We set up and run robot cells in customers' halls, mostly welding and grinding big steelwork, and we build our own kit. I want our own floor track for the heavy robots: one travelling axis that the hall's people can walk across. We'd build about 40 a year, and each has to move to another site after a job. All in, without the robot, I want it under €45,000.

It carries 2,800 kg including the robot, over 10.5 m, at 1 m/s and 1 m/s², and comes back within ±0.1 mm. An emergency stop of the arm tips it with 40 kN m. Plan on 30,000 km. If the control runs away at 1.5 m/s, it must still stop at the end. The space is 13.5 m by 1.7 m, and the robot's foot can't sit higher than 550 mm. Someone with tools, 150 kg, may stand anywhere on the walkway. Site forklifts lift 1.2 t. Floors are 200 mm concrete, out of level by up to 20 mm, and we may drill them. It's indoors, 10 to 40 °C, with grinding dust. We visit every three months, and nobody greases anything in between.

The robot's foot takes eight M20 bolts, at ±300/±220 and ±220/±300 mm from its axis, and two 20 mm pins at ±305 mm. Its cabinet has a spare servo channel: 200 V, 5 kW, 22 A, 41 A peak. A 20 mm power cable, a 14 mm signal cable and a 10 mm air hose go to the robot; where they move, they want a bend radius of ten diameters.

Our shop has lathes, mills up to 2.4 m travel, printers, welding, a press brake, saws, a laser and a paint booth. Casting, moulding, heat treatment, long grinding, plating and extrusions come from outside, as do catalogue parts.

**Design reasoning**

## What the robot does to the track

The carriage and drive weigh about 650 kg, and the motor's rotor acts like another 650 kg, so the drive moves 2,800 + 650 + 650 = 4,100 kg.

The 40 kN m tip sideways in the worst case. On rails 710 mm apart that is 56 kN up and down. With half the weight, 17 kN, one rail takes 73 kN down and the other 39 kN up.

## A walkway that the robot straddles

| Choice | Option | Result at the brief's limits |
|---|---|---|
| Cover | Bellows | Can't be walked on; folded to a tenth, they add 1.05 m at each end: 14.4 m, over 13.5 |
| | **Fixed steel deck, carriage bridging it** | 12.26 m over the buffers |
| Drive | Ball screw, 63 mm | At 11 m it whips near 100 rpm; a 40 mm lead needs 1,500 |
| | Toothed belt | With 100 mm² of steel cord, 340 N of friction stretches 6 m by 0.1 mm, the whole tolerance |
| | **Rack and pinion** | Stiffness doesn't depend on travel |
| Bed | Two sections of 6 m | About 1.5 t each, over the forklift's 1.2 t |
| | **Three of 4 m** | About 1.0 t each with feet |

The deck is 920 mm wide, of 8 mm plate, and 388 mm above the floor. The carriage plate passes 7 mm over it, and two side bars reach round its edges to the guides below. The robot's foot sits at 460 mm.

## Driving 4.1 tonnes

A module 3 helical pinion with 30 teeth advances 300 mm a turn. With a 10:1 reducer, 1 m/s is 2,000 rpm at the motor, where a 5 kW servo gives 24 N m.

- Needed: 4,100 kg × 1 m/s² + 340 N friction + about 120 N from the cable chain = 4.56 kN.
- Available: 24 × 10 × 0.95 / 0.0477 m = 4.78 kN, rated at 4.7 continuous. A 40-tooth pinion on the same reducer would give 3.6 kN.
- Peak: 41 A allows about 45 N m, so 8.9 kN and 427 N m at the reducer, which is rated at 450.
- Bearings: tooth forces of 9.5 kN act 49 mm below the lower output bearing, and the bearings are 46 mm apart: 9.5 × 95/46 = 20 kN at peak, or 21 with the helix's axial force, which the reducer's maker must allow. The reducer hangs 50 mm under its plate to keep this overhang short.

Play is 0.1 mm in the mesh, plus 5 arcmin × 47.7 mm = 0.07 mm in the reducer: ±0.085 mm. A second, preloaded pinion would remove it, but another servo and reducer would take roughly a tenth of the €45,000. Cost decides for one pinion.

## One rib for rail and rack

Each beam is 150 × 200 × 8 tube. The load of 73 kN midway between feet 1 m apart gives 73,000 × 1,000/4 / 288,000 mm³ = 63 N/mm². The jacks stand 195 mm outside the rails, and how far that bends the crosspieces and their welds has yet to be worked out. A seat bar on top has a milled rib 5 mm high. On the near side the rail lies against one face of the rib and the rack against the other, so the mesh stays parallel to the travel. The far rail has 1 mm of room and is clocked to the near one.

Three size 45 roller blocks run on each rail, two of them under the robot. The load comes down 132.5 mm outside the rail and rolls the blocks: 73 × 0.1325 = 9.7 kN m, against 3 × 8.2. Shared evenly that is a factor of 2.5 in roll, or 2.1 with the vertical load added. The blocks under the robot take more, and the 35 mm carriage plate relieves them.

## Feet that also hold down

A loaded section of 4.91 t resists tipping with 48.1 kN × 0.55 m = 26 kN m, less than 40, so it must be held down. Each M36 × 2 jack screw is hollow, and an M16 screw passes through it into the floor plate. The uplift of 36.4 − 24.1 = 12.3 kN gives 78 N/mm² even on one screw.

## Running into the end

At 1.5 m/s, 4,100 kg bring 4.6 kJ, and the pushing drive adds 0.45. Two shock absorbers at each end take 6.8 kJ. They sit well above the end plate's M20 bolts, so an M16 under each ties the plate to the seat bar. Switches 505 and 5 mm before the buffers warn and stop. The 35 N m brake needs about 270 mm, plus its delay.

## Feeding the robot

The chain runs in a tray beside the bed. Fixed near mid-travel, it needs only 65 links of 105 mm. Its radius of 205 mm is ten times the 20 mm cable. Its upper run hangs free over an estimated 3.5 m at most; further right it lands on its lower run and on acetal rails on the tray's covers. Gaps of 4 mm take the rails' growth of about 3 mm over the full 30 K.

Seven keyed sockets, an air union and an earth terminal sit under the first cover.

## Making 40 a year

| Pieces | Material | Process |
|---|---|---|
| Beams, crosspieces, posts, bearers, tray arms | S235 | Sawn, drilled, welded |
| Seat bars | S235 | Sawn, welded on; then milled and ground with the section |
| Joint flanges, foot plates, gussets, arm plates, chain bracket's plates | S235 | Laser cut, welded |
| Floor plates, end plates, deck panels | S355 | Laser cut, drilled or tapped |
| Carriage plate, side bars, robot adapter | S355 | Flame cut, milled |
| Drive plate, reducer seat | S355 | Laser cut, faced |
| Strikers; switch flag | S355; S235 | Laser cut, drilled |
| Lugs, hangers, keeper | S355 | Sawn, drilled, milled where faces matter |
| Trays, covers, strips, connector plate | S235 | Laser cut, folded |
| Guards | DC01 | Punched or laser cut, folded or rolled |
| Jacks, spacer, retainer, felt axle | C45 | Turned |
| Glide rails | Acetal | Sawn from extruded strip |

Nothing needs its own mould or pattern. Welding distorts the bed, so the sections are stress relieved before milling, and their seats are ground last. At 4 m they are too long for the shop's mills, so all of this is done outside.

Rails, blocks, racks, pinion, reducer, servo, buffers, chain, switches and oil pump are bought.

## Putting it up and keeping it going

Level and bolt the sections, then drill the anchors through the floor plates. Fit rails, racks and strips, slide on the blocks, and add side bars, end stops and deck. Screw on the carriage plate and adapter as they lie, and only then ream their dowels. Drive, tray, chain and robot follow.

The drive plate slides back 8 mm on slots. That puts the pinion 2 mm clear of the rack, and a dead carriage can be pushed. With a deck panel off, a key reaches the block screws through holes in the carriage; for the inner ones under its foot, the robot comes off too.

## Check against the brief

| Target | Verdict |
|---|---|
| 2,800 kg, 40 kN m | Missed by the guides' margin, the rest to be tested; the blocks' roll and the rail screws that hold it are the weak points. Guide makers usually ask 3 or more for shocks, not 2.1, so size 55 guides must be worked out; they stand about 10 mm higher, and the deck with them, and the two blocks under the robot must move apart |
| 10.5 m | Just missed; 10,500 mm between the limit switches' nominal trip points, so their scatter comes off it. Buffers and limit switches 10 mm further out at each end would give 10,520. But with the buffers pressed home, the pinion guard is only 5.5 mm from the right end plate and would hit it, and the left blocks would run 10 mm off their rails. End plates and rails that reach further out have to be worked out first, together with the absorbers |
| 1 m/s, 1 m/s² | Met: 4.56 kN while speeding up, of 8.9 peak; of the 4.7 continuous, a thin margin |
| ±0.1 mm | To be tested; ±0.085 calculated where the mesh is tightest. Where the rack stands 0.04 mm further off it is ±0.1, so the run of rack and rail across the joints must be worked out; if it can't be held that close, the second, preloaded pinion is needed |
| 30,000 km | Not shown, and to be tested. The weight alone rolls a rail's three blocks with 17 × 0.1325 = 2.3 kN m; if they took it all, they would last about 6,000 km. What the carriage plate takes off them and the arm's work adds must be worked out with the size 55 guides |
| Runaway at 1.5 m/s | Energy met: 5.1 of 6.8 kJ. Tipping missed: stopping within 50 mm takes about 22 m/s², which can tip the carriage with more than 40 kN m. The absorbers need a longer stroke, worked out from the load's centre of mass, and end plates, rails and rack that reach further out |
| 13.5 × 1.7 m | Met as drawn: 12.26 × 1.51 m, tray arms included. That leaves 1.24 m for longer absorbers and end plates further out, and 0.19 m for a step to reach past the far feet |
| Foot below 550 mm | Met: 460 mm, 480 over a 20 mm dip, 490 with size 55 guides |
| Walking across | Partly met: over a 388 mm step, and not where the chain's upper run hangs beside the bed. The left end needs a half-height step on each side, within its first 0.6 m, because the chain's bend swings out past the tray. The first foot is in the way from 0.32 m on, so how the step spans it and is held has to be worked out |
| 150 kg on the deck | To be tested; 141 N/mm² at a panel's corner, S355, and about 2 mm of sag. At 6 mm thick it would be about 250 N/mm² and 5 mm or more, all the room over the side bars, so the panels are 8 mm and weigh 58 kg, for two to lift. Nobody may stand there while the carriage runs. The cell's fence, laid out for each hall, gets locked gates, since grinding dust would blind a scanner. They open only once carriage and robot stand still, and neither starts again until everyone on the deck or within the arm's reach has come out and put his key back |
| 1.2 t lift | Met: about 1.0 t a bare section; rails, racks and deck come off for the move |
| Floor 20 mm out, 200 mm slab | Level met: jacks raise about 70 mm. Anchors go 125 deep; their hold, with 12.3 kN on two, must be worked out for each hall's concrete |
| Three months without greasing | To be tested; a pump feeds six blocks and the rack's felt pinion |
| Grinding dust | To be tested; the rack is covered above, but its teeth are open to the side, so wipers before and behind the pinion must be added |
| 10 to 40 °C | To be tested; the glide rails have room to grow, but the steel grows 0.12 mm a metre in 10 K, or 0.13 mm over 10.5 m in a single one, so ±0.1 mm needs a temperature steady within a fraction of a degree. That can't be relied on, so before each precise job the robot touches a fixed mark at the work and corrects itself, which costs time; how soon it must do so again is part of the test |
| Robot's foot | Met: the adapter has eight M20 threads at ±300/±220 and ±220/±300 mm, and 20 mm pins at ±305 |
| Servo channel | Met: 200 V, 5 kW, torque limited at 41 A |
| Cables and hose | Just missed; the bend is laid at 205 mm, but links closed onto their 31° stops make it 196, just under the power cable's 200. Stops at 30° would make it 52.5 / sin 15° = 203, but they leave only 0.3° beyond the laid bend of 29.7°, too little for the links as the chain runs. A larger laid radius has to be worked out together with the stops, the chain's length and the way its upper run lies down. The chain's supplier must confirm these stops and allow the 3.5 m span |
| €45,000 | Not costed; single pinion, sawn and laser-cut steel and catalogue parts serve it, but parts, outside work and the changes below must be priced first |

The model below still lacks the size 55 guides, the longer absorbers, the bed's longer ends with their limit switches, the steps, the pinion's wipers, and the chain's larger radius with its stops. These must be settled before it is released.

design.py (build123d, millimetres) builds the pieces and their assembly, and ends with product, the parts list, where each made piece names the folder of its shop programs. Part 1 of 4:

FILE: design.py
"""Walk-on floor track for an industrial robot: a 12 m bed and one carriage, driven by helical rack and pinion."""
import math
from functools import cache

from build123d import *


# ---- Bed: three welded sections. x runs from the left end, y from the middle; the near side is -y.
SECTION, SECTIONS = 4000, 3
LENGTH = SECTION * SECTIONS
WIDTH = 1200
BED_Y = 480
BEAM_W, BEAM_H, BEAM_R = 150, 200, 16
BEAM_WALL = 8
BEAM_Z = 45
BEAM_Y = BED_Y - BEAM_W / 2
PLATE = 20
FLANGE_BOLTS = (580, 120)  # four M20 across each joint, with two dowels between them
FLANGE_DOWEL = 16
FLANGE_WINDOW, FLANGE_PORT = (440, 110), (100, 150)
CROSS, CROSS_WALL, CROSS_Z = 100, 4, 115
CROSS_L = 2 * (BED_Y - BEAM_W)
CROSS_VENT = 8  # right through, under each deck post: it vents and drains both tubes for welding and stress relief
END_TOP, EAR_R, EAR_HOLE = 415, 28, 22

# ---- Feet
FOOT_PITCH = 1000
FOOT_XS = list(range(FOOT_PITCH // 2, LENGTH, FOOT_PITCH))
FLOOR_L, FLOOR_W = 360, 100
JACK_Y = (WIDTH - FLOOR_W) / 2
ANCHOR_PITCH, ANCHOR_H = 300, 88
FOOT_W, FOOT_OUT = 180, 110
FOOT_UNDER = 75
GUSSET_T, GUSSET_H, GUSSET_NOSE, GUSSET_TOP, GUSSET_PITCH = 10, 160, 55, 25, 160
GUSSET_EYE, GUSSET_EYE_D = (40, 65), 30
JACK_D, JACK_PITCH, JACK_L = 36, 2, 130  # the ten turns in the foot plate bear 157 kN at 0.6 of yield
JACK_TOP_D, JACK_TOP_L, JACK_FLATS, JACK_FLATS_L = 33, 16, 30, 14  # for the levelling spanner; the lock nut's 33.8 bore passes over it
JACK_THREAD = JACK_L - JACK_TOP_L

# ---- Seat bars, rails and blocks (size 45 roller guide with long flanged blocks, ISO 12090-1)
SEAT_BUTT = 350
SEAT_W, SEAT_H, SEAT_STEP = 148, 50, 5  # 2 narrower than the beam
SEAT_RELIEF = (3, 0.5)  # at the foot of each shoulder, for the grinding wheel's corner and the rail's edge
RAIL_FLOAT = 1  # the near rail lies against its shoulder; the far one is clocked parallel to it within 0.03
SEAT_Z = BEAM_Z + BEAM_H + SEAT_H - SEAT_STEP
STOP_SCREW, STOP_SCREW_Z = 16, BEAM_Z + BEAM_H + SEAT_H / 2  # close under each buffer, it ties the end plate to the seat bar's end
RAIL_Y = 355
RAIL_W, RAIL_H, RAIL_WAIST, RAIL_PITCH, RAIL_SINK = 45, 38, 33, 105, 17
RAIL_L, END_RAIL_L = 4000, 1900  # rail joints lie half a section from the bed joints
CAP_T = 4
BLOCK_H, BLOCK_W, BLOCK_BODY, BLOCK_GAP, BLOCK_FLANGE = 60, 120, 86, 9.5, 22
BLOCK_L, BLOCK_STEEL, BLOCK_HOLES = 190, 140, (80, 100)
BLOCK_XS = (-500, -280, 325)
NIPPLE_Z, NIPPLE_L = 47, 14

# ---- Rack and pinion: module 3, 19.528 degree helix, 10 mm from tooth to tooth along the bed
MODULE, TOOTH_PITCH, PRESSURE_ANGLE, BACKLASH = 3, 10, 20, 0.1  # with the reducer's 0.07, the carriage repeats within 0.09 each way
HELIX = math.degrees(math.acos(math.pi * MODULE / TOOTH_PITCH))
SLANT = math.tan(math.radians(HELIX))
FLANK = math.atan(math.tan(math.radians(PRESSURE_ANGLE)) / math.cos(math.radians(HELIX)))
RACK, RACK_L, RACK_X, RACK_TIP_Y = 29, 1000, 1250, 490
RACKS, SHORT_RACK_L = divmod(LENGTH - RACK_X, RACK_L)
RACK_BACK_Y = RACK_TIP_Y - RACK
RACK_HOLE_PITCH, RACK_HOLE_IN, RACK_DOWELS = 125, 9, (125, 625)
PINION_TEETH, FELT_TEETH = 30, 18  # 300 mm a turn, so 1 m/s is 2000 rpm at the motor
PINION_R, FELT_R = (teeth * TOOTH_PITCH / math.tau for teeth in (PINION_TEETH, FELT_TEETH))
PINION_FACE, PINION_RECESS, RETAINER_D, RETAINER_T, RETAINER_SINK = 31, 52, 50, 8, 27
TOOTH_CHAMFER = (43, 10, 2)  # from this radius, so far out and down
PINION_Z = SEAT_Z + RACK - PINION_FACE - 1.5  # clear of the rack cover
SHAFT_D, SHAFT_L = 40, 35
SPLINE_MODULE, SPLINE_TEETH = 2, 18  # DIN 5480 W40 x 2 x 18, fitted without play; the drive's peak of 425 N m presses its flanks with 45 N/mm2
SPACER_D = 50
AXLE_FLATS, AXLE_FLATS_L = 17, 12
FELT_FACE, FELT_BORE, AXLE_D, AXLE_TOP, OIL_WAY = 25, 12, 20, 21, 5
FITTING_H = 17

# ---- Deck and edge strips
DECK_W, DECK_T, PANEL_L, SEAM = 920, 8, 1000, 2  # the plate's rolled tread is left off
DECK_Z = 380 + DECK_T
DECK_SCREW_XS, DECK_SCREW_Y, DECK_SINK = (-335, 30, 335), 245, 13.5  # the middle pair stands beside the joint flanges
END_PANEL_SCREW_XS = [x - PANEL_L / 4 for x in DECK_SCREW_XS[1:]]
BEARER, BEARER_T, BEARER_ROOT, BEARER_Y = 50, 6, 7, 270  # angle EN 10056-1
POST, POST_W, POST_WALL = 40, 30, 3
POST_Y = BEARER_Y - BEARER_T - BEARER_ROOT - 1 - POST_W / 2  # under the flat of the angle, clear of its root radius
POST_L = DECK_Z - DECK_T - BEARER_T - CROSS_Z - CROSS / 2
SWITCH_XS = (450, 950)  # from each end: the limit switch trips 5 before the buffers
SWITCH_Z, SWITCH_D, SWITCH_L, SWITCH_OUT = 352, 18, 55, 8
SPLITTER_X, SPLITTER = sum(SWITCH_XS) / 2, (60, 30, 14)
STRIP_L, STRIP_T, STRIP_W, STRIP_LIP = 2000, 2, 72, 30
STRIP_FOOT, STRIP_SCREW_Y, STRIP_SCREW_XS = 28, 406, (-850, 0, 850)
STRIP_Z = SEAT_Z + SEAT_STEP
STRIP_RISE = RACK - SEAT_STEP + STRIP_T / 2
STRIP_WEB_Y = RACK_TIP_Y - STRIP_W + STRIP_T
RACK_COVER_LINE = [(STRIP_FOOT - STRIP_WEB_Y, STRIP_T / 2), (-STRIP_WEB_Y, STRIP_T / 2), (-STRIP_WEB_Y, STRIP_RISE), (-RACK_TIP_Y, STRIP_RISE)]
EDGE_STRIP_LINE = [*RACK_COVER_LINE, (-RACK_TIP_Y, STRIP_RISE - STRIP_LIP)]
LIP_RELIEF, LIP_END = 6, RACK_X - 25

# ---- Chain tray
TRAY_Y, TRAY_Z, TRAY_W, TRAY_H, TRAY_T = -765, 190, 250, 75, 2.5
TRAY_X, TRAY_L, COVER_X = 980, 2000, 7050
FEED_X = 3 * TRAY_L
ARM_XS = [TRAY_X + 50, *range(2 * FOOT_PITCH, LENGTH, FOOT_PITCH), LENGTH - 90]
ARM_W, ARM_H, ARM_WALL, ARM_L = 60, 40, 3, 417
ARM_PLATE, ARM_SCREW_PITCH = (130, 70, 8), 100
ARM_Z = TRAY_Z - ARM_H / 2
TRAY_SCREWS = (26, 140)
RIVET_NUT_D, RIVET_NUT_HEAD, RIVET_NUT_L, RIVET_NUT_THREAD, RIVET_NUT_NECK = 9, 10, 11.8, 6.5, 7.2
COVER_NUT_HEAD, COVER_NUT_HEAD_T, COVER_NUT_L = 13, 1.5, 11
COVER_W, COVER_H = TRAY_W - 2 * (TRAY_T + COVER_NUT_HEAD_T), 72  # its legs stand free of the tray's walls and end just over the floor
COVER_Z = TRAY_H - COVER_H
COVER_SCREW_IN, COVER_SCREW_Z, FINGER_IN, FINGER_D = 200, 40, 250, 25
COVERS = [(COVER_X, FEED_X + TRAY_L - COVER_X), *[(x, TRAY_L) for x in range(FEED_X + TRAY_L, LENGTH, TRAY_L)]]
GLIDE_PAIRS, GLIDE_GAP, GLIDE_RAMP = 3, 4, 30  # end to end from the chain's fixed end to past where its upper run lifts off, with gaps to grow in
GLIDE_PITCH = COVERS[0][1]  # no rail crosses a seam, so each cover lifts out with its own
GLIDE_L, GLIDE_XS = GLIDE_PITCH - GLIDE_GAP, [COVER_X + (k + 0.5) * GLIDE_PITCH for k in range(GLIDE_PAIRS)]
GLIDE_W, GLIDE_H, GLIDE_T, GLIDE_LIP_Y, GLIDE_LEAD_IN = 50, 18, 6, 113, (4, 7)  # the lips leave the chain 3 to each side
GLIDE_SECTION = [(GLIDE_LIP_Y + y, z) for y, z in ((GLIDE_T - GLIDE_W, 0), (GLIDE_T, 0), (GLIDE_T, GLIDE_H), (GLIDE_LEAD_IN[0], GLIDE_H), (0, GLIDE_H - GLIDE_LEAD_IN[1]), (0, GLIDE_T), (GLIDE_T - GLIDE_W, GLIDE_T))]
GLIDE_SCREW_XS, GLIDE_SCREW_Y, GLIDE_SINK = (-435, -145, 145, 435), 81, 14.5  # sunk, inside the chain's side bands, and with their nuts clear of its fixed end and the plugs
GROMMET_X, GROMMET_D = 7300, 20
PANEL_X, PANEL_W, PANEL_H, PANEL_T, PANEL_FOOT, PANEL_SCREWS = 7520, 232, 68, 4, 45, (30, 200)
PANEL_LINE = [(-PANEL_FOOT, PANEL_T / 2), (-PANEL_T / 2, PANEL_T / 2), (-PANEL_T / 2, PANEL_H)]
SOCKETS = {  # place across and up, thread x 1.5, bore for the plug, contacts, angle of the key: no plug fits another's socket
    "motor power": (-89, 38, 40, 36, 6, 90), "encoder": (-23, 53, 16, 12, 8, 90), "left switches": (-50, 26, 16, 12, 4, 90), "right switches": (-23, 26, 16, 12, 5, 270),
    "robot feedback": (10, 38, 25, 20, 17, 90), "air": (44, 53, 16, 10, 1, None), "pump": (44, 26, 16, 12, 4, 0), "robot power": (86, 38, 40, 36, 26, 180),
}
SOCKET_NUT = {16: (19, 3), 25: (30, 4), 40: (46, 5)}  # across flats, thickness
PE_TERMINAL = (-50, 53)
SOCKET_BACK = 14
EARTH_STUD, TERMINAL_T, TERMINAL_L, TERMINAL_D = (-28, -36), 1.5, 28, 7
SENSOR_CABLE_D, SENSOR_CABLE_Y, SENSOR_CABLE_Z = 4.5, -120, 4

# ---- Drag chain: two cavities of 88 x 45
LINK_PITCH, LINKS, CHAIN_W, CHAIN_H, CHAIN_R = 105, 65, 220, 65, 205
CHEEK, LID, LID_SET, HORN, DIVIDER, CHAIN_PLAY, EYE_R = 10, 6, 4, 20, 4, 0.2, 24
INNER_LID_GAP, OUTER_LID_GAP = 8, 1
PIN_D, PIN_HEAD = 12, (44, 15, 2)
CHAIN_BEND, CHAIN_BACK_BEND = 31, 0.7  # at these angles the ends of two links' side bands meet
GLIDE_LINKS, GLIDE_BACK_BEND, GLIDE_LID_GAP = 35, 25, 6.5  # the links from the fixed end on bend back to a radius of 240: as they leave the bend, the upper run lies down and glides
STOP_PLAY = 0.05  # degrees between back stops that bear
SOLE_LEAD_IN = (6, 1.5)  # at both ends of the edge on which a side band glides
FIRST_LINK_BEND = (0, 12)  # between the tray and its cover
LOWER_RUN_Z, UPPER_END_Z = TRAY_Z + TRAY_T + CHAIN_H / 2, 655
FIXED_X = 7070  # under the tray cover
MOVING_X = 290
CHAIN_END_L, CHAIN_END_SOLE, CHAIN_END_SCREWS, CHAIN_END_SEAT = 160, (35, 75), (55, 200), 15
CHAIN_END_FOOT = 55  # it holds the moving end so high that the links, hanging down from it, clear the bracket
CLAMP_T = 20
LINES = {  # place across the chain, and diameter
    "motor power": (-74, 18), "earth": (-36, 6), "encoder": (-16, 8), "robot feedback": (14, 14), "air": (32, 10), "pump": (48, 6), "robot power": (72, 20),
}
ROBOT_LINE_R, ROBOT_LINE_ZS = 70, {"robot feedback": 24, "air": 37, "robot power": 53}  # one over the other on the drive plate

# ---- Carriage. Its x runs from its middle.
CARRIAGE_X, CARRIAGE_L, CARRIAGE_W, CARRIAGE_T, CARRIAGE_Z = 7000, 1360, 1020, 35, 395
TOP_Z = CARRIAGE_Z + CARRIAGE_T
ADAPTER_L, ADAPTER_W, ADAPTER_T = 780, 890, 30
ROBOT_X = (ADAPTER_L - CARRIAGE_L) / 2
ROBOT_WELL, WELL_CORNER = 560, 120  # round in the adapter, square in the carriage plate under it
ADAPTER_SCREWS = [(sx * x, sy * y) for sx in (-1, 1) for sy in (-1, 1) for x, y in ((360, 410), (120, 410), (360, 135))]
ADAPTER_DOWELS = [(0, -410), (0, 410)]
ROBOT_BOLTS = [(sx * x, sy * y) for sx in (-1, 1) for sy in (-1, 1) for x, y in ((300, 220), (220, 300))]
ROBOT_PINS = [(-305, 0), (305, 0)]
PAD_Z, LEG_STEP = SEAT_Z + BLOCK_H, 10  # each side bar steps down outside its blocks and lies against their reference faces
LEG_Z, STEP_Y = PAD_Z - LEG_STEP, RAIL_Y + BLOCK_W / 2
LEG_H, LEG_T, SPINE_W, LEG_IN_Y, LEG_END, PAD_L, NOSE_Y = CARRIAGE_Z - LEG_Z, 25, 45, 288, 630, 190, 430
SPINE_Y = (CARRIAGE_W - SPINE_W) / 2
SPINE_END = 405
SPINE_SCREW_XS, SPINE_DOWEL_XS = (-655, *range(-575, 0, 55), 70, 170, 275, 375), (-628, 325)
BLOCK_SCREWS = [(x + i * BLOCK_HOLES[0] / 2, y + j * BLOCK_HOLES[1] / 2) for y in (-RAIL_Y, RAIL_Y) for x in BLOCK_XS for i in (-1, 1) for j in (-1, 1)]
KEY_HOLE = 14  # over each block screw: with one deck panel off, a key reaches it from above
HOSE_XS, HOSE_HOLE = [x - BLOCK_L / 2 - 8 for x in BLOCK_XS], 8
STRIKER_W, STRIKER_H, STRIKER_SCREWS, STRIKER_NOTCH = 110, 71, 84, (52, 28)
BUFFER_D, BUFFER_PITCH, BUFFER_L, BUFFER_Z, BUFFER_RING = 64, 2, 140, 338, (76, 10)
BUFFER_OUT, PLUNGER_HEAD, PLUNGER_D = 95, (60, 25), 20  # after its stroke of 50 the carriage plate is still 15 from the end plate
CAM_L, CAM_H, CAM_T, CAM_SCREW_XS = 600, 35, 6, (-260, 260)  # it keeps the zone switch covered up to the buffers
STOP_X = BUFFER_OUT + PLATE + LEG_END
TRAVEL = (STOP_X - CARRIAGE_X, LENGTH - STOP_X - CARRIAGE_X)
SPEED, ACCELERATION = 1000, 1000

# ---- Drive
DRIVE_X, DRIVE_Y = 570, MODULE - RACK_TIP_Y - PINION_R
FELT_X, FELT_Y = 652, MODULE - RACK_TIP_Y - FELT_R  # on the right, where it stays on the rack from stop to stop
SHELF_X, SHELF_Y = 170, -752
LAP_X, LAP_Y, NOTCH_Y, LAP_PLAY = 415, -315, -455, 5  # the drive plate lies in a recess of the carriage plate
DRIVE_SCREWS = [(x, y) for x in (440, 510, 650) for y in (-395, -345)]
SLOT_IN, SLOT_OUT = 1, 8  # drawn back, the pinion is 2 clear of the rack and the carriage can be pushed
DRIVE_SLOTS = [(x, y + (SLOT_OUT - SLOT_IN) / 2) for x, y in DRIVE_SCREWS]
KEEPER_AT, KEEPER, KEEPER_SCREWS, KEEPER_NOSE, KEEPER_PLAY = (475, -280), (40, 60, 12), 30, 35, 0.5  # it holds the loose drive plate level
LIFTING_THREADS = [(430, -545), (580, -390), (630, -700)]  # M10 for eyebolts, round the drive's centre of mass
REDUCER_SEAT, HANGER, HANGER_SCREWS, WINDOW = (220, 160), (140, 20, 50), 110, 146  # the reducer hangs low, with the mesh 28 from its shaft's shoulder
HANGER_PITCH = REDUCER_SEAT[0] - HANGER[1]
REDUCER_Z = TOP_Z - PLATE - HANGER[2]
LUG, LUG_SCREWS, LUG_ROD_Z, LUG_X, LUG_YS = (70, 25, 35), 46, 20, 580, (-335, -275)
REDUCER_SQUARE, REDUCER_D, REDUCER_H, REDUCER_PCD, NECK_D, NECK_L = 142, 140, 190, 165, 130, 30  # 142 frame
RING_Z, RING_H, GEAR_Z, GEAR_FACE, JOURNAL_D, PLANET_PIN = 50, 50, 59, 30, 50, 16
SUN_TEETH, PLANET_TEETH, RING_TEETH = 12, 48, 108  # module 1, drawn at their pitch circles
COLLAR_SCREW = (24, -7, REDUCER_H - 22)
RATIO = 1 + RING_TEETH / SUN_TEETH
PLANET_ORBIT = (SUN_TEETH + PLANET_TEETH) / 2
OUTPUT_BEARING, OUTPUT_BEARING_ZS, INPUT_BEARING, INPUT_BEARING_Z, SEAL = (90, 22), (-20, 26), (80, 16), 106, (72, 8)
MOTOR_SQUARE, MOTOR_PCD, MOTOR_SPIGOT, MOTOR_FLANGE, MOTOR_H = 174, 200, 114.3, 18, 310
MOTOR_SHAFT_D, MOTOR_SHAFT_L, ROTOR_D, STACK_Z, STACK_L, STATOR_D = 35, 79, 100, 45, 170, 156
MOTOR_BEARING, MOTOR_BEARING_ZS, BRAKE_Z, BRAKE_H, ENCODER_H = (80, 21), (2, 235), 262, 42, 50
MOTOR_Z = REDUCER_Z + REDUCER_H
MOTOR_PLUGS = {"motor power": (10, -170, 240, 46), "encoder": (-20, -120, 335, 22)}  # x, y of its end, z, diameter
SPACER_L = REDUCER_Z - NECK_L - PINION_Z - PINION_FACE
FELT_Z = SEAT_Z + (RACK - FELT_FACE) / 2
AXLE_L = REDUCER_Z - PLATE - FELT_Z

# ---- Guard, chain bracket and oiling
GUARD_L, GUARD_W, GUARD_H, GUARD_T, GUARD_Y, GUARD_LIP = 220, 310, 565, 1.5, -595, 35
GUARD_FOOT, GUARD_SCREW_IN, GUARD_SCREW_PITCH, HOOD_SCREW_PITCH = 21, 13, 260, 70
LOUVRE_L, LOUVRE_W, LOUVRE_H, LOUVRE_PITCH, LOUVRE_ROWS, LOUVRE_TOP = 90, 14, 6, (115, 22), 18, 65
LOUVRE_SPOTS = [(side * LOUVRE_PITCH[0] / 2, GUARD_H - LOUVRE_TOP - row * LOUVRE_PITCH[1]) for side in (-1, 1) for row in range(LOUVRE_ROWS)]
GUARD_SIDE_LINE = [(-GUARD_FOOT, GUARD_T / 2), (-GUARD_T / 2, GUARD_T / 2), (-GUARD_T / 2, GUARD_H)]
HOOD_Y, HOOD_Z = (GUARD_W - GUARD_T) / 2, GUARD_H - GUARD_T / 2
HOOD_LINE = [(HOOD_Y + GUARD_FOOT, GUARD_T / 2), (HOOD_Y, GUARD_T / 2), (HOOD_Y, HOOD_Z), (-HOOD_Y, HOOD_Z), (-HOOD_Y, GUARD_H - GUARD_LIP)]
GUARD_NOTCH = 5
HOSE_GROMMET_D = 8
SKIRT_X, SKIRT_L, SKIRT_H, SKIRT_R = 25, 186, 79, 40  # a shallow pan under both pinions, from the reducer's axis and flange
SKIRT_W = 127  # it comes within 9 of the bed
SKIRT_NOTCH = (119, 46)  # for the rack and its cover
SKIRT_LINE = [(SKIRT_W, GUARD_T / 2), (-GUARD_T / 2, GUARD_T / 2), (-GUARD_T / 2, SKIRT_H)]
SKIRT_SCREW_XS = (-63, 63)
CARRIAGE_EARTH = (420, -715)
BRACKET_X, BRACKET_Y, BRACKET_POST, BRACKET_VENT, BRACKET_VENT_Z = 270, -695, (180, 100, 5), 16, 28
BRACKET_FOOT, BRACKET_FOOT_AT, BRACKET_FOOT_T = (230, 142), (15, 14), 8
BRACKET_TOP, BRACKET_TOP_AT, BRACKET_T = (194, 242), (0, -64), 6
BRACKET_H = UPPER_END_Z - CHAIN_H / 2 - CHAIN_END_FOOT - TOP_Z
BRACKET_POST_L = BRACKET_H - BRACKET_FOOT_T - BRACKET_T
BRACKET_SCREWS = [(-75, 70), (115, 70), (115, -40)]
BRACKET_TOP_SCREWS = [(MOVING_X + CHAIN_END_SCREWS[0] - BRACKET_X, TRAY_Y - BRACKET_Y + side * CHAIN_END_SCREWS[1] / 2) for side in (-1, 1)]
TANK, TANK_WALL, TANK_Z = (100, 146, 150), 3, 65
TANK_LUGS, PUMP_SCREWS, PUMP_SCREW_Z = (160, 10, 30), 134, 45  # it hangs on the back of the chain's post
PUMP_LID, PUMP_LID_T = (104, 200), 12
PUMP_PORTS, PUMP_PORT_Y, PUMP_PORT = {"oil": 12, "cable": 34}, 182, (14, 15)  # under the lid's overhang
METER_AT, METER, METER_SCREWS, METER_PITCH, HOSE_Z = (282, 0), (24, 190, 30), 170, 20, 15
CLIP_Y, CLIP_X, LANE = 250, HOSE_XS[2] + 16, 8

SHOULDER, ELBOW, FOREARM_Z, FOREARM_END, WRIST_Y = (330, 728), (-665, 1305), 1540, 430, 715
BASE_SQUARE, BASE_FLANGE, BASE_H, BASE_NECK_R = 670, 35, 325, 245
TABLE_R, TABLE_H, SWING_MOTOR_AT, SHOULDER_MOTOR_X = 255, 75, (190, -50, 465), 130
CHEEK_X, CHEEK_PAD = -335, 6
CHEEK_ROWS = [(335, -270, 215, 130), (400, -275, 205, 115), (475, -282, 195, 80)]  # height, rear and front edge, thickness
HORN_ROWS = [(440, -272, 110, 85), (500, -276, 5, 70), (560, -286, -70, 56), (620, -310, -135, 44), (680, -330, -200, 34)]
COLUMN_ROWS = [(380, -225, 235, 5, 125), (480, -240, 300, 5, 108), (600, -290, 410, 5, 102), (690, -295, 450, 5, 100), (785, -95, 440, 5, 98), (855, 90, 400, 8, 92)]  # height, rear, front, left, right
CHEEK_PADS = [(-53, 467, 56, 2, 0), (-170, 512, 44, 2, 90), (152, 367, 28, 3, 0), (-121, 367, 28, 3, 0)]  # y, z, pitch and number of holes, their direction
CABLE_GUIDE, CABLE_GUIDE_SCREWS = [(282, 440), (252, 547), (176, 542), (112, 512), (97, 482), (102, 428), (206, 428)], [(167, 452), (124, 452)]
CABLE_SHELF_X, CABLE_SHELF_SCREWS = -285, [(-290, 420), (-290, 380)]
BALANCER_AT, BALANCER_TILT, BALANCER_R, BALANCER_FRONT, BALANCER_REAR, TRUNNION_R = (-150, -263, 677), 16, 145, 325, 240, 78
ROD_L, ROD_D, ROD_EYE, ROD_PIN_D = 535, 40, (60, 46), 35
CRANK_R, CRANK_BOSS_D, CRANK_Z = 60, 95, 162
LOWER_ARM_X, LOWER_ARM_T, HUB_R, HUB_DISH, JOINT_RING = -140, 160, 182, 30, 25
LOWER_ARM_ROWS = [(20, -140, 150), (200, -90, 220), (550, -62, 220), (900, -88, 195), (1110, -130, 140)]  # along, under, over
HUB_BOLTS = [(110 * math.cos(math.radians(arc + 15 * k)), 110 * math.sin(math.radians(arc + 15 * k))) for arc in (60, 180, 300) for k in range(-3, 4)]
HUB_WELL, HUB_PLUG = (150, 10), (44, 12)
ARM_COVER_AT, ARM_COVER, ARM_COVER_Z, ARM_CLAMPS = (603, 80), (265, 170), 197, [(200, 50), (925, 90)]
ARM_BOSSES = [(190, 195), (305, 195), (800, 180), (925, 170), (795, -20), (925, -40)]
GEARBOX_X, GEARBOX_COVER_T = -105, 6
GEARBOX_COVER_SCREWS, GEARBOX_SCREWS = [(-500, 1660), (-600, 1682), (-710, 1682), (-745, 1560)], [(-407, 1534), (-407, 1556), (-407, 1578), (-766, 1490)]
WRIST_RING, WRIST_DRUM_R, WRIST_DRUM_XS = 38, 122, (58, 150)
WRIST_ROWS = [(FOREARM_END + WRIST_RING - WRIST_Y, 0, 108, 108), (-205, 18, 100, 96), (-150, 66, 76, 86), (-50, 100, 38, 90)]  # along, to the side, half width, half height
HAND_ROWS = [(-100, 62, 68), (-60, 80, 70), (-10, 90, 66), (40, 92, 62)]  # across, reach behind the fifth axis, half height
HAND_DISC_R, HAND_DISC_XS, HAND_SLOT_R, HAND_SLOT_W, HAND_SLOT_ARC = 104, (30, 50), 79, 20, 54
BARREL_R, FLANGE_Y, FLANGE_T = 95, 185, 48
HAND_COVER, HAND_COVER_T = [(172, 58), (100, 72), (0, 68), (-52, 32)], 6  # its upper half
HAND_COVER_SCREWS = [(y, side * z) for y, z in ((97, 58), (47, 58), (-36, 27), (152, 48)) for side in (-1, 1)]
BOX_Y, BOX_Z, BOX_PANEL, BOX_SOCKET_L = -440, 115, (280, 150, 4), 25
BOX_SOCKETS = {"robot feedback": (-90, 80, 36), "air": (-10, 80, 20), "robot power": (80, 80, 50)}  # x, z, diameter

# ---- Metric screws: pitch, clearance hole, ISO 4762 head and key, hexagon, nut height, ISO 7089 washer (for M6 the large one of ISO 7093)
PITCH = {5: 0.8, 6: 1, 8: 1.25, 10: 1.5, 12: 1.75, 16: 2, 20: 2.5}
CLEAR = {5: 5.5, 6: 6.6, 8: 9, 10: 11, 12: 13.5, 16: 17.5, 20: 22}
HEAD = {5: 8.5, 6: 10, 8: 13, 10: 16, 12: 18, 16: 24, 20: 30}
KEY = {5: 4, 6: 5, 8: 6, 10: 8, 12: 10, 16: 14, 20: 17}
SINK = {8: 15, 10: 18, 12: 20, 16: 26}
HEXAGON = {6: 10, 8: 13, 12: 18, 16: 24, 18: 24, 20: 30, 36: 55}
NUT_H = {6: 5.2, 8: 6.8, 12: 10.8, 16: 14.8, 18: 4, 20: 18, 36: 18}
WASHER = {6: (6.4, 18, 1.6), 8: (8.4, 16, 1.6), 10: (10.5, 20, 2), 12: (13, 24, 2.5), 16: (17, 30, 3), 20: (21, 37, 3)}
SHEET_HOLE = 7.5  # M6 through folded sheet
EDGE_BREAK, PLATE_CHAMFER = 0.25, 1  # on the cut edges of sheet and of plate

ON_Z = (Align.CENTER, Align.CENTER, Align.MIN)
UNDER_Z = (Align.CENTER, Align.CENTER, Align.MAX)


# ---------------------------------------------------------------- patterns and sketches
def grid(dx, dy, x=0, y=0):
    """The corners of a rectangle about x, y; two points if one side is 0."""
    return sorted({(x + i * dx / 2, y + j * dy / 2) for i in (-1, 1) for j in (-1, 1)})


def square_on(circle, x=0, y=0):
    return grid(circle / math.sqrt(2), circle / math.sqrt(2), x, y)


def at_z(points, z):
    return [(x, y, z) for x, y in points]


def rail_holes(length):
    count = length // RAIL_PITCH
    return [(k - (count - 1) / 2) * RAIL_PITCH for k in range(count)]


def rack_holes(length):
    return [(k + 0.5) * RACK_HOLE_PITCH for k in range(length // RACK_HOLE_PITCH)]


def seat_span(hand, near):
    """The ends of the left (-1) or right (1) seat bar, from its section's middle; the far bars lie turned round."""
    turn = 1 if near else -1
    return sorted((turn * SEAT_BUTT, turn * hand * SECTION / 2))


def stop_thread(hand, near):
    """The mouth of the stop screw's thread, in the end of a seat bar that is the section's end."""
    return max(seat_span(hand, near), key=abs), 0, STOP_SCREW_Z - SEAT_Z


def seat_holes(hand, near):
    """Rail, rack, dowel and strip holes of a seat bar; a rail's middle lies at each end of the section."""
    (start, end), half, rack_y = seat_span(hand, near), SECTION / 2, BEAM_Y - RACK_BACK_Y - RACK_HOLE_IN
    rail = [(x - math.copysign(half, x), BEAM_Y - RAIL_Y) for x in rail_holes(RAIL_L)]
    rack = [(x - half, rack_y) for x in rack_holes(SECTION) if near]
    dowels = [((RACK_X + x) % RACK_L + first - half, rack_y) for first in range(0, SECTION, RACK_L) for x in RACK_DOWELS if near]
    strip = [(x + side * STRIP_L / 2, BEAM_Y - STRIP_SCREW_Y) for side in (-1, 1) for x in STRIP_SCREW_XS]
    return [sorted(point for point in points if start < point[0] < end) for points in (rail, rack, dowels, strip)]


def seat_rib(near):
    """The rack's and the rail's shoulder, from the middle of the bar."""
    return BEAM_Y - RACK_BACK_Y, BEAM_Y - RAIL_Y - RAIL_W / 2 - (0 if near else RAIL_FLOAT)


def beam_holes(section):
    """Where the tray arms and the earth lead are screwed to the near beam of a section, from its middle."""
    places = sorted([GROMMET_X, *[x + side * ARM_SCREW_PITCH / 2 for x in ARM_XS for side in (-1, 1)]])
    return [x % SECTION - SECTION / 2 for x in places if x // SECTION == section]


def bearer_holes():
    """The same from either end, so that one bearer serves both sides."""
    places = {middle + side * x for middle in range(0, SECTION + 1, PANEL_L) for side in (-1, 1) for x in DECK_SCREW_XS}
    return sorted(x - SECTION / 2 for x in places if 0 < x < SECTION)


def deck_screws(xs):
    return [point for x in xs for point in grid(0, 2 * DECK_SCREW_Y, x)]


def tray_holes(start, length):
    """Two screws into each arm under a length of tray, from its left end."""
    rows = [[x - start for x, _ in grid(TRAY_SCREWS[0], 0, arm) if start < x < start + length] for arm in ARM_XS]
    return [point for row in rows if row for point in grid(0, TRAY_SCREWS[1], row[0])]


def cover_holes(start, length):
    """Where the covers are screwed through the tray's sides along a length, from its left end."""
    return [x - start for left, cover in COVERS for x in (left + COVER_SCREW_IN, left + cover - COVER_SCREW_IN) if start < x < start + length]


def feed_holes():
    """The screws of the chain's fixed end and of the connector plate, from the feed tray's left end."""
    return grid(0, CHAIN_END_SCREWS[1], FIXED_X + CHAIN_END_SCREWS[0] - FEED_X) + grid(0, PANEL_SCREWS[1], PANEL_X - PANEL_SCREWS[0] - FEED_X)


def feed_tray_holes():
    return [*[(x, y, CLEAR[6]) for x, y in feed_holes()], (GROMMET_X - FEED_X, 0, GROMMET_D), (PANEL_X + EARTH_STUD[0] - FEED_X, EARTH_STUD[1], CLEAR[8])]


def glide_holes(start, length):
    """Where the glide rails are screwed through a length of cover, from its left end."""
    return [point for middle in GLIDE_XS if start < middle < start + length for x in GLIDE_SCREW_XS for point in grid(0, 2 * GLIDE_SCREW_Y, middle + x - start)]


def channel_line(width, height, flip=False):
    """Middle line of a folded channel that stands on z = 0: open upward, or downward if flipped."""
    y, web, rim = (width - TRAY_T) / 2, *((height - TRAY_T / 2, 0) if flip else (TRAY_T / 2, height))
    return [(-y, rim), (-y, web), (y, web), (y, rim)]


def folded(plane, line, thickness, radius=None):
    """The section of a folded sheet about its middle line."""
    with BuildSketch(plane) as section:
        with BuildLine():
            FilletPolyline(*line, radius=(radius or thickness) + thickness / 2)
        trace(line_width=thickness)
    return section.sketch


def rims(part):
    """The edges of a plate's underside and top."""
    levels = part.edges().group_by(Axis.Z)
    return levels[0] + levels[-1]


def cut_edges(part):
    """The square outside edges of a piece, but for the short ones across a sheet."""
    normals = {}
    for face in part.faces():
        for edge in face.edges():
            normals.setdefault(edge, []).append(face.normal_at(edge @ 0.5))
    square = {edge: pair[0] - pair[1] for edge, pair in normals.items() if len(pair) == 2 and abs(pair[0].dot(pair[1])) < 0.1}
    return [edge for edge, aside in square.items() if edge.length > TRAY_T + 0.1 and not part.solid().is_inside(edge @ 0.5 + 0.1 * aside)]


def deburred_piece(raw):
    with BuildPart() as piece:
        add(raw)
        chamfer(cut_edges(piece), EDGE_BREAK)
    return piece.part


def hollow_section(plane, w, h, wall):
    with BuildSketch(plane) as section:
        RectangleRounded(w, h, 2 * wall)
        RectangleRounded(w - 2 * wall, h - 2 * wall, wall, mode=Mode.SUBTRACT)
    return section.sketch


def blind_depths(d):
    """Depth of thread and of core hole in a blind tapped hole."""
    return 2 * d, 2 * d + 4 * PITCH[d]


def blind_thread(d):
    thread, core = blind_depths(d)
    with BuildPart() as hole:
        Cylinder(d / 2, thread, align=UNDER_Z)
        Cylinder((d - PITCH[d]) / 2, core, align=UNDER_Z)
    return hole.part


def helical_wheel(teeth, face):
    """Left-hand involute teeth; at z = 0 a tooth points along +x."""
    pitch_r = teeth * TOOTH_PITCH / math.tau
    base, tip, root = pitch_r * math.cos(FLANK), pitch_r + MODULE, pitch_r - 1.25 * MODULE

    def flank(r, tooth, side):
        roll = math.acos(min(base / r, 1))
        half = (TOOTH_PITCH / 2 - BACKLASH) / (2 * pitch_r) + math.tan(FLANK) - FLANK - math.tan(roll) + roll
        angle = tooth * math.tau / teeth + side * half
        return r * math.cos(angle), r * math.sin(angle)

    radii = [base + (tip - base) * share for share in (0, 0.15, 0.4, 0.7, 1)]
    with BuildSketch() as outline:
        with BuildLine():
            for k in range(teeth):
                for side in (-1, 1):
                    Line(flank(root, k, side), flank(base, k, side))
                    Spline(*[flank(r, k, side) for r in radii])
                RadiusArc(flank(tip, k, -1), flank(tip, k, 1), -tip)
                RadiusArc(flank(root, k, 1), flank(root, k + 1, -1), -root)
        make_face()
    return Solid.extrude_linear_with_rotation(outline.face(), (0, 0, 0), (0, 0, face), -math.degrees(face * SLANT / pitch_r))


def spline(root, tip):
    """The teeth of the reducer's shaft between two diameters, with straight flanks at 30 degrees for the involutes."""
    pitch_d = SPLINE_MODULE * SPLINE_TEETH
    shift = (SHAFT_D - pitch_d - 1.1 * SPLINE_MODULE) / 2
    half = lambda d: (math.pi * SPLINE_MODULE / 2 + (2 * shift + pitch_d - d) * math.tan(math.radians(30))) / 2
    with BuildSketch() as teeth:
        Circle(root / 2)
        with PolarLocations(0, SPLINE_TEETH):
            Polygon((root / 2 - 0.2, -half(root - 0.4)), (tip / 2, -half(tip)), (tip / 2, half(tip)), (root / 2 - 0.2, half(root - 0.4)), align=None)
    return teeth.sketch


def ring(bore, outside, height):
    with BuildPart() as part:
        Cylinder(outside / 2, height, align=ON_Z)
        Hole(bore / 2)
    return part.part


# ---------------------------------------------------------------- bed
def make_beam(holes=()):
    with BuildPart() as beam:
        extrude(hollow_section(Plane.YZ, BEAM_W, BEAM_H, BEAM_WALL), SECTION / 2 - PLATE, both=True)
        for x in holes:
            with Locations(Plane.XZ.offset(BEAM_W / 2) * Pos(x, ARM_Z - BEAM_Z - BEAM_H / 2)):
                Hole(8 / 2, 2 * BEAM_WALL)
    return beam.part


def make_left_beam():
    return make_beam(beam_holes(0))


def make_middle_beam():
    return make_beam(beam_holes(1))


def make_right_beam():
    return make_beam(beam_holes(2))


def seat_bar(hand, near):
    """x = 0 is the section's middle and z = 0 the level of the seats: the one datum of all four bars of a section."""
    (start, end), (outer, inner) = seat_span(hand, near), seat_rib(near)
    rail, rack, dowels, strip = seat_holes(hand, near)
    with BuildPart() as bar:
        with Locations((start, 0)):
            Box(end - start, SEAT_W, SEAT_H - SEAT_STEP, align=(Align.MIN, Align.CENTER, Align.MAX))
        with Locations((start, outer)):
            Box(end - start, inner - outer, SEAT_STEP, align=Align.MIN)
        chamfer(ShapeList(cut_edges(bar)).filter_by(Axis.X), EDGE_BREAK)
        with Locations((start, outer - SEAT_RELIEF[0]), (start, inner)):
            Box(end - start, *SEAT_RELIEF, align=(Align.MIN, Align.MIN, Align.MAX), mode=Mode.SUBTRACT)
        for d, points in ((12, rail), (8, rack), (6, at_z(strip, SEAT_STEP))):
            hole = blind_thread(d)
            if points:
                with Locations(*points):
                    add(hole, mode=Mode.SUBTRACT)
        if dowels:
            with Locations(*dowels):
                Hole(8 / 2, 14)
                Hole(7.8 / 2, 16)
        mouth, stop_hole = stop_thread(hand, near), blind_thread(STOP_SCREW)
        with Locations(Pos(mouth) * Rot(0, math.copysign(90, mouth[0]), 0)):
            add(stop_hole, mode=Mode.SUBTRACT)
    return bar.part


def make_left_seat_bar():
    return seat_bar(-1, True)


def make_right_seat_bar():
    return seat_bar(1, True)


def make_far_left_seat_bar():
    return seat_bar(-1, False)


def make_far_right_seat_bar():
    return seat_bar(1, False)


def make_joint_flange():
    with BuildPart() as flange:
        with BuildSketch():
            RectangleRounded(2 * BED_Y, BEAM_H, BEAM_R)
            with Locations(*grid(2 * POST_Y, 0)):  # horns that carry the ends of the deck bearers
                Rectangle(POST_W, DECK_Z - DECK_T - BEARER_T - BEAM_Z - BEAM_H / 2, align=(Align.CENTER, Align.MIN))
            RectangleRounded(*FLANGE_WINDOW, 30, mode=Mode.SUBTRACT)
            with Locations(*grid(2 * BEAM_Y, 0)):
                RectangleRounded(*FLANGE_PORT, 20, mode=Mode.SUBTRACT)
        extrude(amount=PLATE)
        chamfer(cut_edges(flange), EDGE_BREAK)
        with Locations(*grid(*FLANGE_BOLTS)):
            Hole(CLEAR[20] / 2)
        with Locations(*at_z(grid(FLANGE_BOLTS[0], 0), PLATE)):
            CounterSinkHole(FLANGE_DOWEL / 2, FLANGE_DOWEL / 2 + 0.5, counter_sink_angle=90)
    return flange.part


def make_crosspiece():
    with BuildPart() as tube:
        extrude(hollow_section(Plane.XZ, CROSS, CROSS, CROSS_WALL), CROSS_L / 2, both=True)
        with Locations(*grid(0, 2 * POST_Y)):
            Hole(CROSS_VENT / 2)
    return tube.part


def make_deck_post():
    with BuildPart() as tube:
        extrude(hollow_section(Plane.XY, POST, POST_W, POST_WALL), POST_L)
    return tube.part


def make_deck_bearer():  # without the radii of the rolled section
    with BuildPart() as angle:
        with BuildSketch(Plane.YZ):
            Rectangle(BEARER, BEARER_T, align=Align.MIN)
            Rectangle(BEARER_T, BEARER, align=Align.MIN)
        extrude(amount=SECTION / 2, both=True)
        with Locations(*[(x, BEARER_Y - DECK_SCREW_Y) for x in bearer_holes()]):
            Hole(6 / 2)
        for d, xs in ((SWITCH_D + 0.5, SWITCH_XS), (6, [SPLITTER_X])):
            with Locations(*[Plane.XZ * Pos(side * (SECTION / 2 - x), DECK_Z - DECK_T - SWITCH_Z) for x in xs for side in (-1, 1)]):
                Hole(d / 2)
    return angle.part


def make_foot_plate():
    """About the jack screw; +y runs in under the beam."""
    with BuildPart() as plate:
        with BuildSketch():
            with Locations((0, JACK_Y - BED_Y - FOOT_OUT)):
                RectangleRounded(FOOT_W, FOOT_OUT + FOOT_UNDER, 3, align=(Align.CENTER, Align.MIN))
        extrude(amount=PLATE)
        Hole(JACK_D / 2)
    return plate.part


def make_gusset():
    with BuildPart() as gusset:
        with BuildSketch() as outline:
            Polygon((0, 0), (FOOT_OUT, 0), (FOOT_OUT, GUSSET_NOSE), (GUSSET_TOP, GUSSET_H), (0, GUSSET_H), align=None)
            fillet([v for v in outline.vertices() if v.X > 0 and v.Y > 0], 10)
            with Locations(GUSSET_EYE):
                Circle(GUSSET_EYE_D / 2, mode=Mode.SUBTRACT)
        extrude(amount=GUSSET_T)
    return gusset.part


def make_floor_plate():
    with BuildPart() as plate:
        with BuildSketch():
            RectangleRounded(FLOOR_L, FLOOR_W, 3)
        extrude(amount=PLATE)
        chamfer(rims(plate), EDGE_BREAK)
        with Locations(*grid(ANCHOR_PITCH, 0)):
            Hole(20 / 2)
        Hole(16 / 2)  # M16 for the hold-down screw
    return plate.part


def make_jack_screw():
    with BuildPart() as jack:
        Cylinder(JACK_D / 2, JACK_THREAD, align=ON_Z)
        chamfer(jack.edges().filter_by(GeomType.CIRCLE), (JACK_D - JACK_TOP_D) / 2)
        Cylinder(JACK_TOP_D / 2, JACK_L, align=ON_Z)
        chamfer(jack.edges().sort_by(Axis.Z)[-1], 1)
        with Locations((0, 0, JACK_L)):
            CounterBoreHole(CLEAR[16] / 2, 25 / 2, 17)  # hollow, for the hold-down screw
            with Locations(*grid(0, JACK_FLATS + 10)):
                Box(JACK_D, 10, JACK_FLATS_L, align=UNDER_Z, mode=Mode.SUBTRACT)
    return jack.part


def end_plate_outline():
    """Drawn flat: its y is the height above the floor."""
    ears = grid(2 * RAIL_Y, 0, 0, END_TOP)
    with BuildSketch() as outline:
        with Locations((0, BEAM_Z)):
            RectangleRounded(2 * RACK_TIP_Y, END_TOP - BEAM_Z, 10, align=(Align.CENTER, Align.MIN))
        with Locations(*ears):
            Circle(EAR_R)
        fillet([corner for corner in outline.vertices() if abs(corner.X) < RAIL_Y + 2 * EAR_R], 6)
        with Locations(*ears):
            Circle(EAR_HOLE / 2, mode=Mode.SUBTRACT)
        with Locations(*grid(2 * RAIL_Y, 0, 0, BUFFER_Z)):
            Circle((BUFFER_D + 1) / 2, mode=Mode.SUBTRACT)
    return outline.sketch


def end_plate_bolts():
    return grid(*FLANGE_BOLTS, 0, BEAM_Z + BEAM_H / 2)


def stop_screws():
    return grid(2 * BEAM_Y, 0, 0, STOP_SCREW_Z)


def make_end_plate():
    with BuildPart() as plate:
        extrude(end_plate_outline(), PLATE)
        chamfer(rims(plate), PLATE_CHAMFER)
        with Locations(*end_plate_bolts()):
            Hole(CLEAR[20] / 2)
        with Locations(*stop_screws()):
            Hole(CLEAR[STOP_SCREW] / 2)
    return plate.part


def deck_outline(length):
    with BuildSketch() as outline:
        RectangleRounded(length - SEAM, DECK_W, 2)
    return outline.sketch


def make_deck_panel(length=PANEL_L, xs=DECK_SCREW_XS):
    with BuildPart() as panel:
        extrude(deck_outline(length), DECK_T)
        chamfer(rims(panel), EDGE_BREAK)
        with Locations(*at_z(deck_screws(xs), DECK_T)):
            CounterSinkHole(7 / 2, DECK_SINK / 2, counter_sink_angle=90)
    return panel.part


def make_deck_end_panel():
    return make_deck_panel(PANEL_L / 2, END_PANEL_SCREW_XS)

def folded_strip(line):
    with BuildPart() as strip:
        extrude(folded(Plane.YZ, line, STRIP_T), (STRIP_L - SEAM) / 2, both=True)
        with Locations(*[(x, -STRIP_SCREW_Y) for x in STRIP_SCREW_XS]):
            Hole(SHEET_HOLE / 2)
    return strip.part


def make_edge_strip():
    return deburred_piece(folded_strip(EDGE_STRIP_LINE))


def make_rack_cover():
    return deburred_piece(folded_strip(RACK_COVER_LINE))


def make_first_rack_cover():
    """Its lip closes the side, and ends clear of the pinion with the buffers pressed home."""
    step = LIP_END - STRIP_L / 2
    with BuildPart() as strip:
        add(folded_strip(EDGE_STRIP_LINE))
        split(bisect_by=Plane.YZ.offset(step), keep=Keep.BOTTOM)
        add(folded_strip(RACK_COVER_LINE).split(Plane.YZ.offset(step), Keep.TOP))
        with Locations((step, LIP_RELIEF - RACK_TIP_Y)):
            Box(LIP_RELIEF, 2 * LIP_RELIEF, 4 * STRIP_LIP, align=(Align.MAX, Align.MAX, Align.CENTER), mode=Mode.SUBTRACT)
        chamfer(cut_edges(strip), EDGE_BREAK)
    return strip.part


# ---------------------------------------------------------------- tray
def make_tray_arm():
    with BuildPart() as arm:
        extrude(hollow_section(Plane.XZ, ARM_W, ARM_H, ARM_WALL), ARM_L)
        chamfer(arm.edges().group_by(Axis.Y)[0], EDGE_BREAK)
        with Locations(*at_z(grid(*TRAY_SCREWS, 0, TRAY_Y + BED_Y + ARM_PLATE[2]), ARM_H / 2)):
            CounterSinkHole(RIVET_NUT_D / 2, RIVET_NUT_HEAD / 2, 2 * ARM_WALL, counter_sink_angle=90)
    return arm.part


def make_arm_plate():
    with BuildPart() as plate:
        with BuildSketch():
            RectangleRounded(*ARM_PLATE[:2], 5)
        extrude(amount=ARM_PLATE[2])
        with Locations(*grid(ARM_SCREW_PITCH, 0)):
            Hole(10 / 2)
    return plate.part


def make_tray(start=TRAY_L, length=TRAY_L):
    with BuildPart() as tray:
        extrude(folded(Plane.YZ.offset(SEAM / 2), channel_line(TRAY_W, TRAY_H), TRAY_T), length - SEAM, dir=(1, 0, 0))
        with Locations(*tray_holes(start, length), *[Plane.XZ * Pos(x, COVER_SCREW_Z) for x in cover_holes(start, length)]):
            Hole(SHEET_HOLE / 2)
        if start == FEED_X:
            for x, y, d in feed_tray_holes():
                with Locations((x, y)):
                    Hole(d / 2)
        chamfer(cut_edges(tray), EDGE_BREAK)
    return tray.part


def make_first_tray():
    return make_tray(TRAY_X, TRAY_L - TRAY_X)


def make_duct_tray():
    return make_tray(FEED_X + TRAY_L)


def make_last_tray():
    return make_tray(LENGTH - TRAY_L)


def make_feed_tray():
    return make_tray(FEED_X)


def make_tray_cover(start=COVERS[-1][0], length=TRAY_L):
    """It shields the plugs and the cables from the cabinet, and lifts out by two finger holes."""
    with BuildPart() as cover:
        extrude(folded(Plane.YZ.offset(SEAM / 2), channel_line(COVER_W, COVER_H, True), TRAY_T), length - SEAM, dir=(1, 0, 0))
        with Locations(*[Plane.XZ * Pos(x, COVER_SCREW_Z - COVER_Z) for x in cover_holes(start, length)]):
            Hole(RIVET_NUT_D / 2)
        with Locations((FINGER_IN, 0), (length - FINGER_IN, 0)):
            Hole(FINGER_D / 2)
        for spot in glide_holes(start, length):
            with Locations(spot):
                Hole(SHEET_HOLE / 2)
        chamfer(cut_edges(cover), EDGE_BREAK)
    return cover.part


def make_glide_cover():
    return make_tray_cover(*COVERS[1])


def make_glide_rail():  # the far one; a side band of the chain slides on its sole, and its lip keeps the chain over the tray
    ramp = GLIDE_H / math.tan(math.radians(GLIDE_RAMP))
    with BuildPart() as rail:
        with BuildSketch(Plane.YZ):
            Polygon(*GLIDE_SECTION, align=None)
        extrude(amount=GLIDE_L / 2, both=True)
        with BuildSketch(Plane.XZ):
            Polygon((-GLIDE_L / 2, 0), (GLIDE_L / 2, 0), (GLIDE_L / 2 - ramp, GLIDE_H), (ramp - GLIDE_L / 2, GLIDE_H), align=None)
        extrude(amount=TRAY_W, both=True, mode=Mode.INTERSECT)
        with Locations(*[(x, GLIDE_SCREW_Y, GLIDE_T) for x in GLIDE_SCREW_XS]):
            CounterSinkHole(7 / 2, GLIDE_SINK / 2, counter_sink_angle=90)
    return rail.part


def make_feed_cover():
    return make_tray_cover(*COVERS[0])


def socket_holes():
    return [(y, z, thread + 0.4) for y, z, thread, *_ in SOCKETS.values()] + [(*PE_TERMINAL, CLEAR[8])]


def make_connector_plate():
    with BuildPart() as plate:
        extrude(folded(Plane.XZ, PANEL_LINE, PANEL_T), PANEL_W / 2, both=True)
        with Locations(*grid(0, PANEL_SCREWS[1], -PANEL_SCREWS[0])):
            Hole(SHEET_HOLE / 2)
        with Locations(EARTH_STUD):
            Hole(CLEAR[8] / 2)
        for y, z, d in socket_holes():
            with Locations(Plane.YZ * Pos(y, z)):
                Hole(d / 2)
    return plate.part


# ---------------------------------------------------------------- carriage
def carriage_holes():
    """The through holes of the carriage plate, by kind and size."""
    both = lambda xs: [point for x in xs for point in grid(0, 2 * SPINE_Y, x)]
    return {
        ("clear", CLEAR[16]): both(SPINE_SCREW_XS),
        ("open", HOSE_HOLE): both(HOSE_XS),
        ("open", KEY_HOLE): BLOCK_SCREWS,
        ("dowel", 12): both(SPINE_DOWEL_XS) + [(ROBOT_X + x, y) for x, y in ADAPTER_DOWELS],
        ("tap", 16): [(ROBOT_X + x, y) for x, y in ADAPTER_SCREWS],
        ("tap", 12): DRIVE_SCREWS,
    }


def carriage_blind_holes():
    return {
        8: grid(LUG_SCREWS, 0, LUG_X, LUG_YS[1]) + grid(0, KEEPER_SCREWS, *KEEPER_AT),
        6: grid(0, METER_SCREWS, *METER_AT) + grid(0, 2 * CLIP_Y, CLIP_X),
    }


def carriage_outline():
    with BuildSketch() as outline:
        Rectangle(CARRIAGE_L, CARRIAGE_W)
        with Locations((LAP_X - LAP_PLAY, NOTCH_Y)):
            Rectangle(CARRIAGE_L, CARRIAGE_W, align=(Align.MIN, Align.MAX), mode=Mode.SUBTRACT)
        fillet(outline.vertices(), 5)
        with Locations((ROBOT_X, 0)):
            RectangleRounded(ROBOT_WELL, ROBOT_WELL, WELL_CORNER, mode=Mode.SUBTRACT)
    return outline.sketch


def make_carriage_plate():
    with BuildPart() as plate:
        extrude(carriage_outline(), CARRIAGE_T)
        chamfer(rims(plate), PLATE_CHAMFER)
        with BuildSketch(Plane.XY.offset(CARRIAGE_T)):
            with Locations((LAP_X - LAP_PLAY, LAP_Y + LAP_PLAY)):
                RectangleRounded(CARRIAGE_L, CARRIAGE_W, 12, align=(Align.MIN, Align.MAX))
        extrude(amount=-PLATE, mode=Mode.SUBTRACT)
        for (kind, d), points in carriage_holes().items():
            with Locations(*at_z(points, CARRIAGE_T)):
                if kind == "open":
                    CounterSinkHole(d / 2, d / 2 + PLATE_CHAMFER, counter_sink_angle=90)
                else:
                    Hole(d / 2)
        for d, points in carriage_blind_holes().items():
            hole = blind_thread(d)
            with Locations(*at_z(points, CARRIAGE_T)):
                add(hole, mode=Mode.SUBTRACT)
    return plate.part


def leg_outline(side):
    out, left = CARRIAGE_W / 2, -CARRIAGE_L / 2
    bay_from, bay_to = BLOCK_XS[1] + PAD_L / 2, BLOCK_XS[2] - PAD_L / 2
    corners = [(left, out), (left, NOSE_Y), (-LEG_END, NOSE_Y), (-LEG_END, LEG_IN_Y), (bay_from, LEG_IN_Y), (bay_from, NOSE_Y), (bay_to, NOSE_Y), (bay_to, LEG_IN_Y),
               (LEG_END, LEG_IN_Y), (LEG_END, NOSE_Y), (SPINE_END, NOSE_Y), (SPINE_END, out)]
    with BuildSketch() as outline:
        Polygon(*[(x, side * y) for x, y in corners][::side], align=None)
        fillet(outline.vertices(), 8)
    return outline.sketch


def carriage_leg(side):
    """A spine outside the deck's edge, with two pads that reach through the slot to the guide blocks."""
    root, middle = CARRIAGE_W / 2 - SPINE_W, LEG_STEP + LEG_T / 2
    with BuildPart() as leg:
        extrude(leg_outline(side), LEG_H)
        Box(2 * CARRIAGE_L, 2 * STEP_Y, LEG_STEP, align=ON_Z, mode=Mode.SUBTRACT)
        with Locations((0, 0, LEG_STEP + LEG_T)):
            Box(2 * CARRIAGE_L, 2 * root, LEG_H, align=ON_Z, mode=Mode.SUBTRACT)
        chamfer(cut_edges(leg), EDGE_BREAK)
        with Locations(*[(x, y, LEG_STEP + LEG_T) for x, y in BLOCK_SCREWS if y * side > 0]):
            CounterBoreHole(CLEAR[12] / 2, SINK[12] / 2, 13)
        for d, xs in ((16, SPINE_SCREW_XS), (12, SPINE_DOWEL_XS), (HOSE_HOLE, HOSE_XS)):
            with Locations(*[Pos(x, side * SPINE_Y) * Rot(180, 0, 0) for x in xs]):
                CounterSinkHole(d / 2, d / 2 + PLATE_CHAMFER, counter_sink_angle=90)
        striker_hole, cam_hole = blind_thread(10), blind_thread(6)
        with Locations(*[Pos(x, y, middle) * Rot(0, math.copysign(90, x), 0) for x, y in grid(2 * LEG_END, STRIKER_SCREWS, 0, side * RAIL_Y)]):
            add(striker_hole, mode=Mode.SUBTRACT)
        if side < 0:
            with Locations(*[Pos(x, -LEG_IN_Y, middle) * Rot(-90, 0, 0) for x in CAM_SCREW_XS]):
                add(cam_hole, mode=Mode.SUBTRACT)
    return leg.part


def make_near_side_bar():
    return carriage_leg(-1)


def make_far_side_bar():
    return carriage_leg(1)


def make_striker():  # straddles the rail and meets the buffer
    with BuildPart() as striker:
        with BuildSketch() as outline:
            Rectangle(STRIKER_W, STRIKER_H, align=(Align.CENTER, Align.MAX))
            with Locations((0, -STRIKER_H)):
                Rectangle(*STRIKER_NOTCH, align=(Align.CENTER, Align.MIN), mode=Mode.SUBTRACT)
            fillet(outline.vertices(), 3)
        extrude(amount=PLATE)
        with Locations(*grid(STRIKER_SCREWS, 0, 0, -LEG_T / 2)):
            Hole(CLEAR[10] / 2)
    return striker.part


def make_switch_flag():
    with BuildPart() as flag:
        with BuildSketch():
            RectangleRounded(CAM_L, CAM_H, 3, align=(Align.CENTER, Align.MIN))
        extrude(amount=CAM_T)
        chamfer(rims(flag), EDGE_BREAK)
        with Locations(*[(x, LEG_T / 2, CAM_T) for x in CAM_SCREW_XS]):
            CounterSinkHole(7 / 2, DECK_SINK / 2, counter_sink_angle=90)
    return flag.part


def adapter_key_holes():
    return [(x - ROBOT_X, y) for x, y in BLOCK_SCREWS if x < ROBOT_X + ADAPTER_L / 2]


def adapter_outline():
    with BuildSketch() as outline:
        RectangleRounded(ADAPTER_L, ADAPTER_W, 10)
        Circle(ROBOT_WELL / 2, mode=Mode.SUBTRACT)
    return outline.sketch


def make_robot_adapter():
    with BuildPart() as plate:
        extrude(adapter_outline(), ADAPTER_T)
        chamfer(rims(plate), PLATE_CHAMFER)
        with Locations(*at_z(ADAPTER_SCREWS, ADAPTER_T)):
            CounterBoreHole(CLEAR[16] / 2, SINK[16] / 2, 17)
            Cone(SINK[16] / 2, SINK[16] / 2 + PLATE_CHAMFER, PLATE_CHAMFER, align=UNDER_Z, mode=Mode.SUBTRACT)
        with Locations(*ROBOT_BOLTS, *ROBOT_PINS):
            Hole(20 / 2)
        with Locations(*ADAPTER_DOWELS):
            Hole(12 / 2)
        with Locations(*at_z(adapter_key_holes(), ADAPTER_T)):
            CounterSinkHole(KEY_HOLE / 2, KEY_HOLE / 2 + PLATE_CHAMFER, counter_sink_angle=90)
    return plate.part
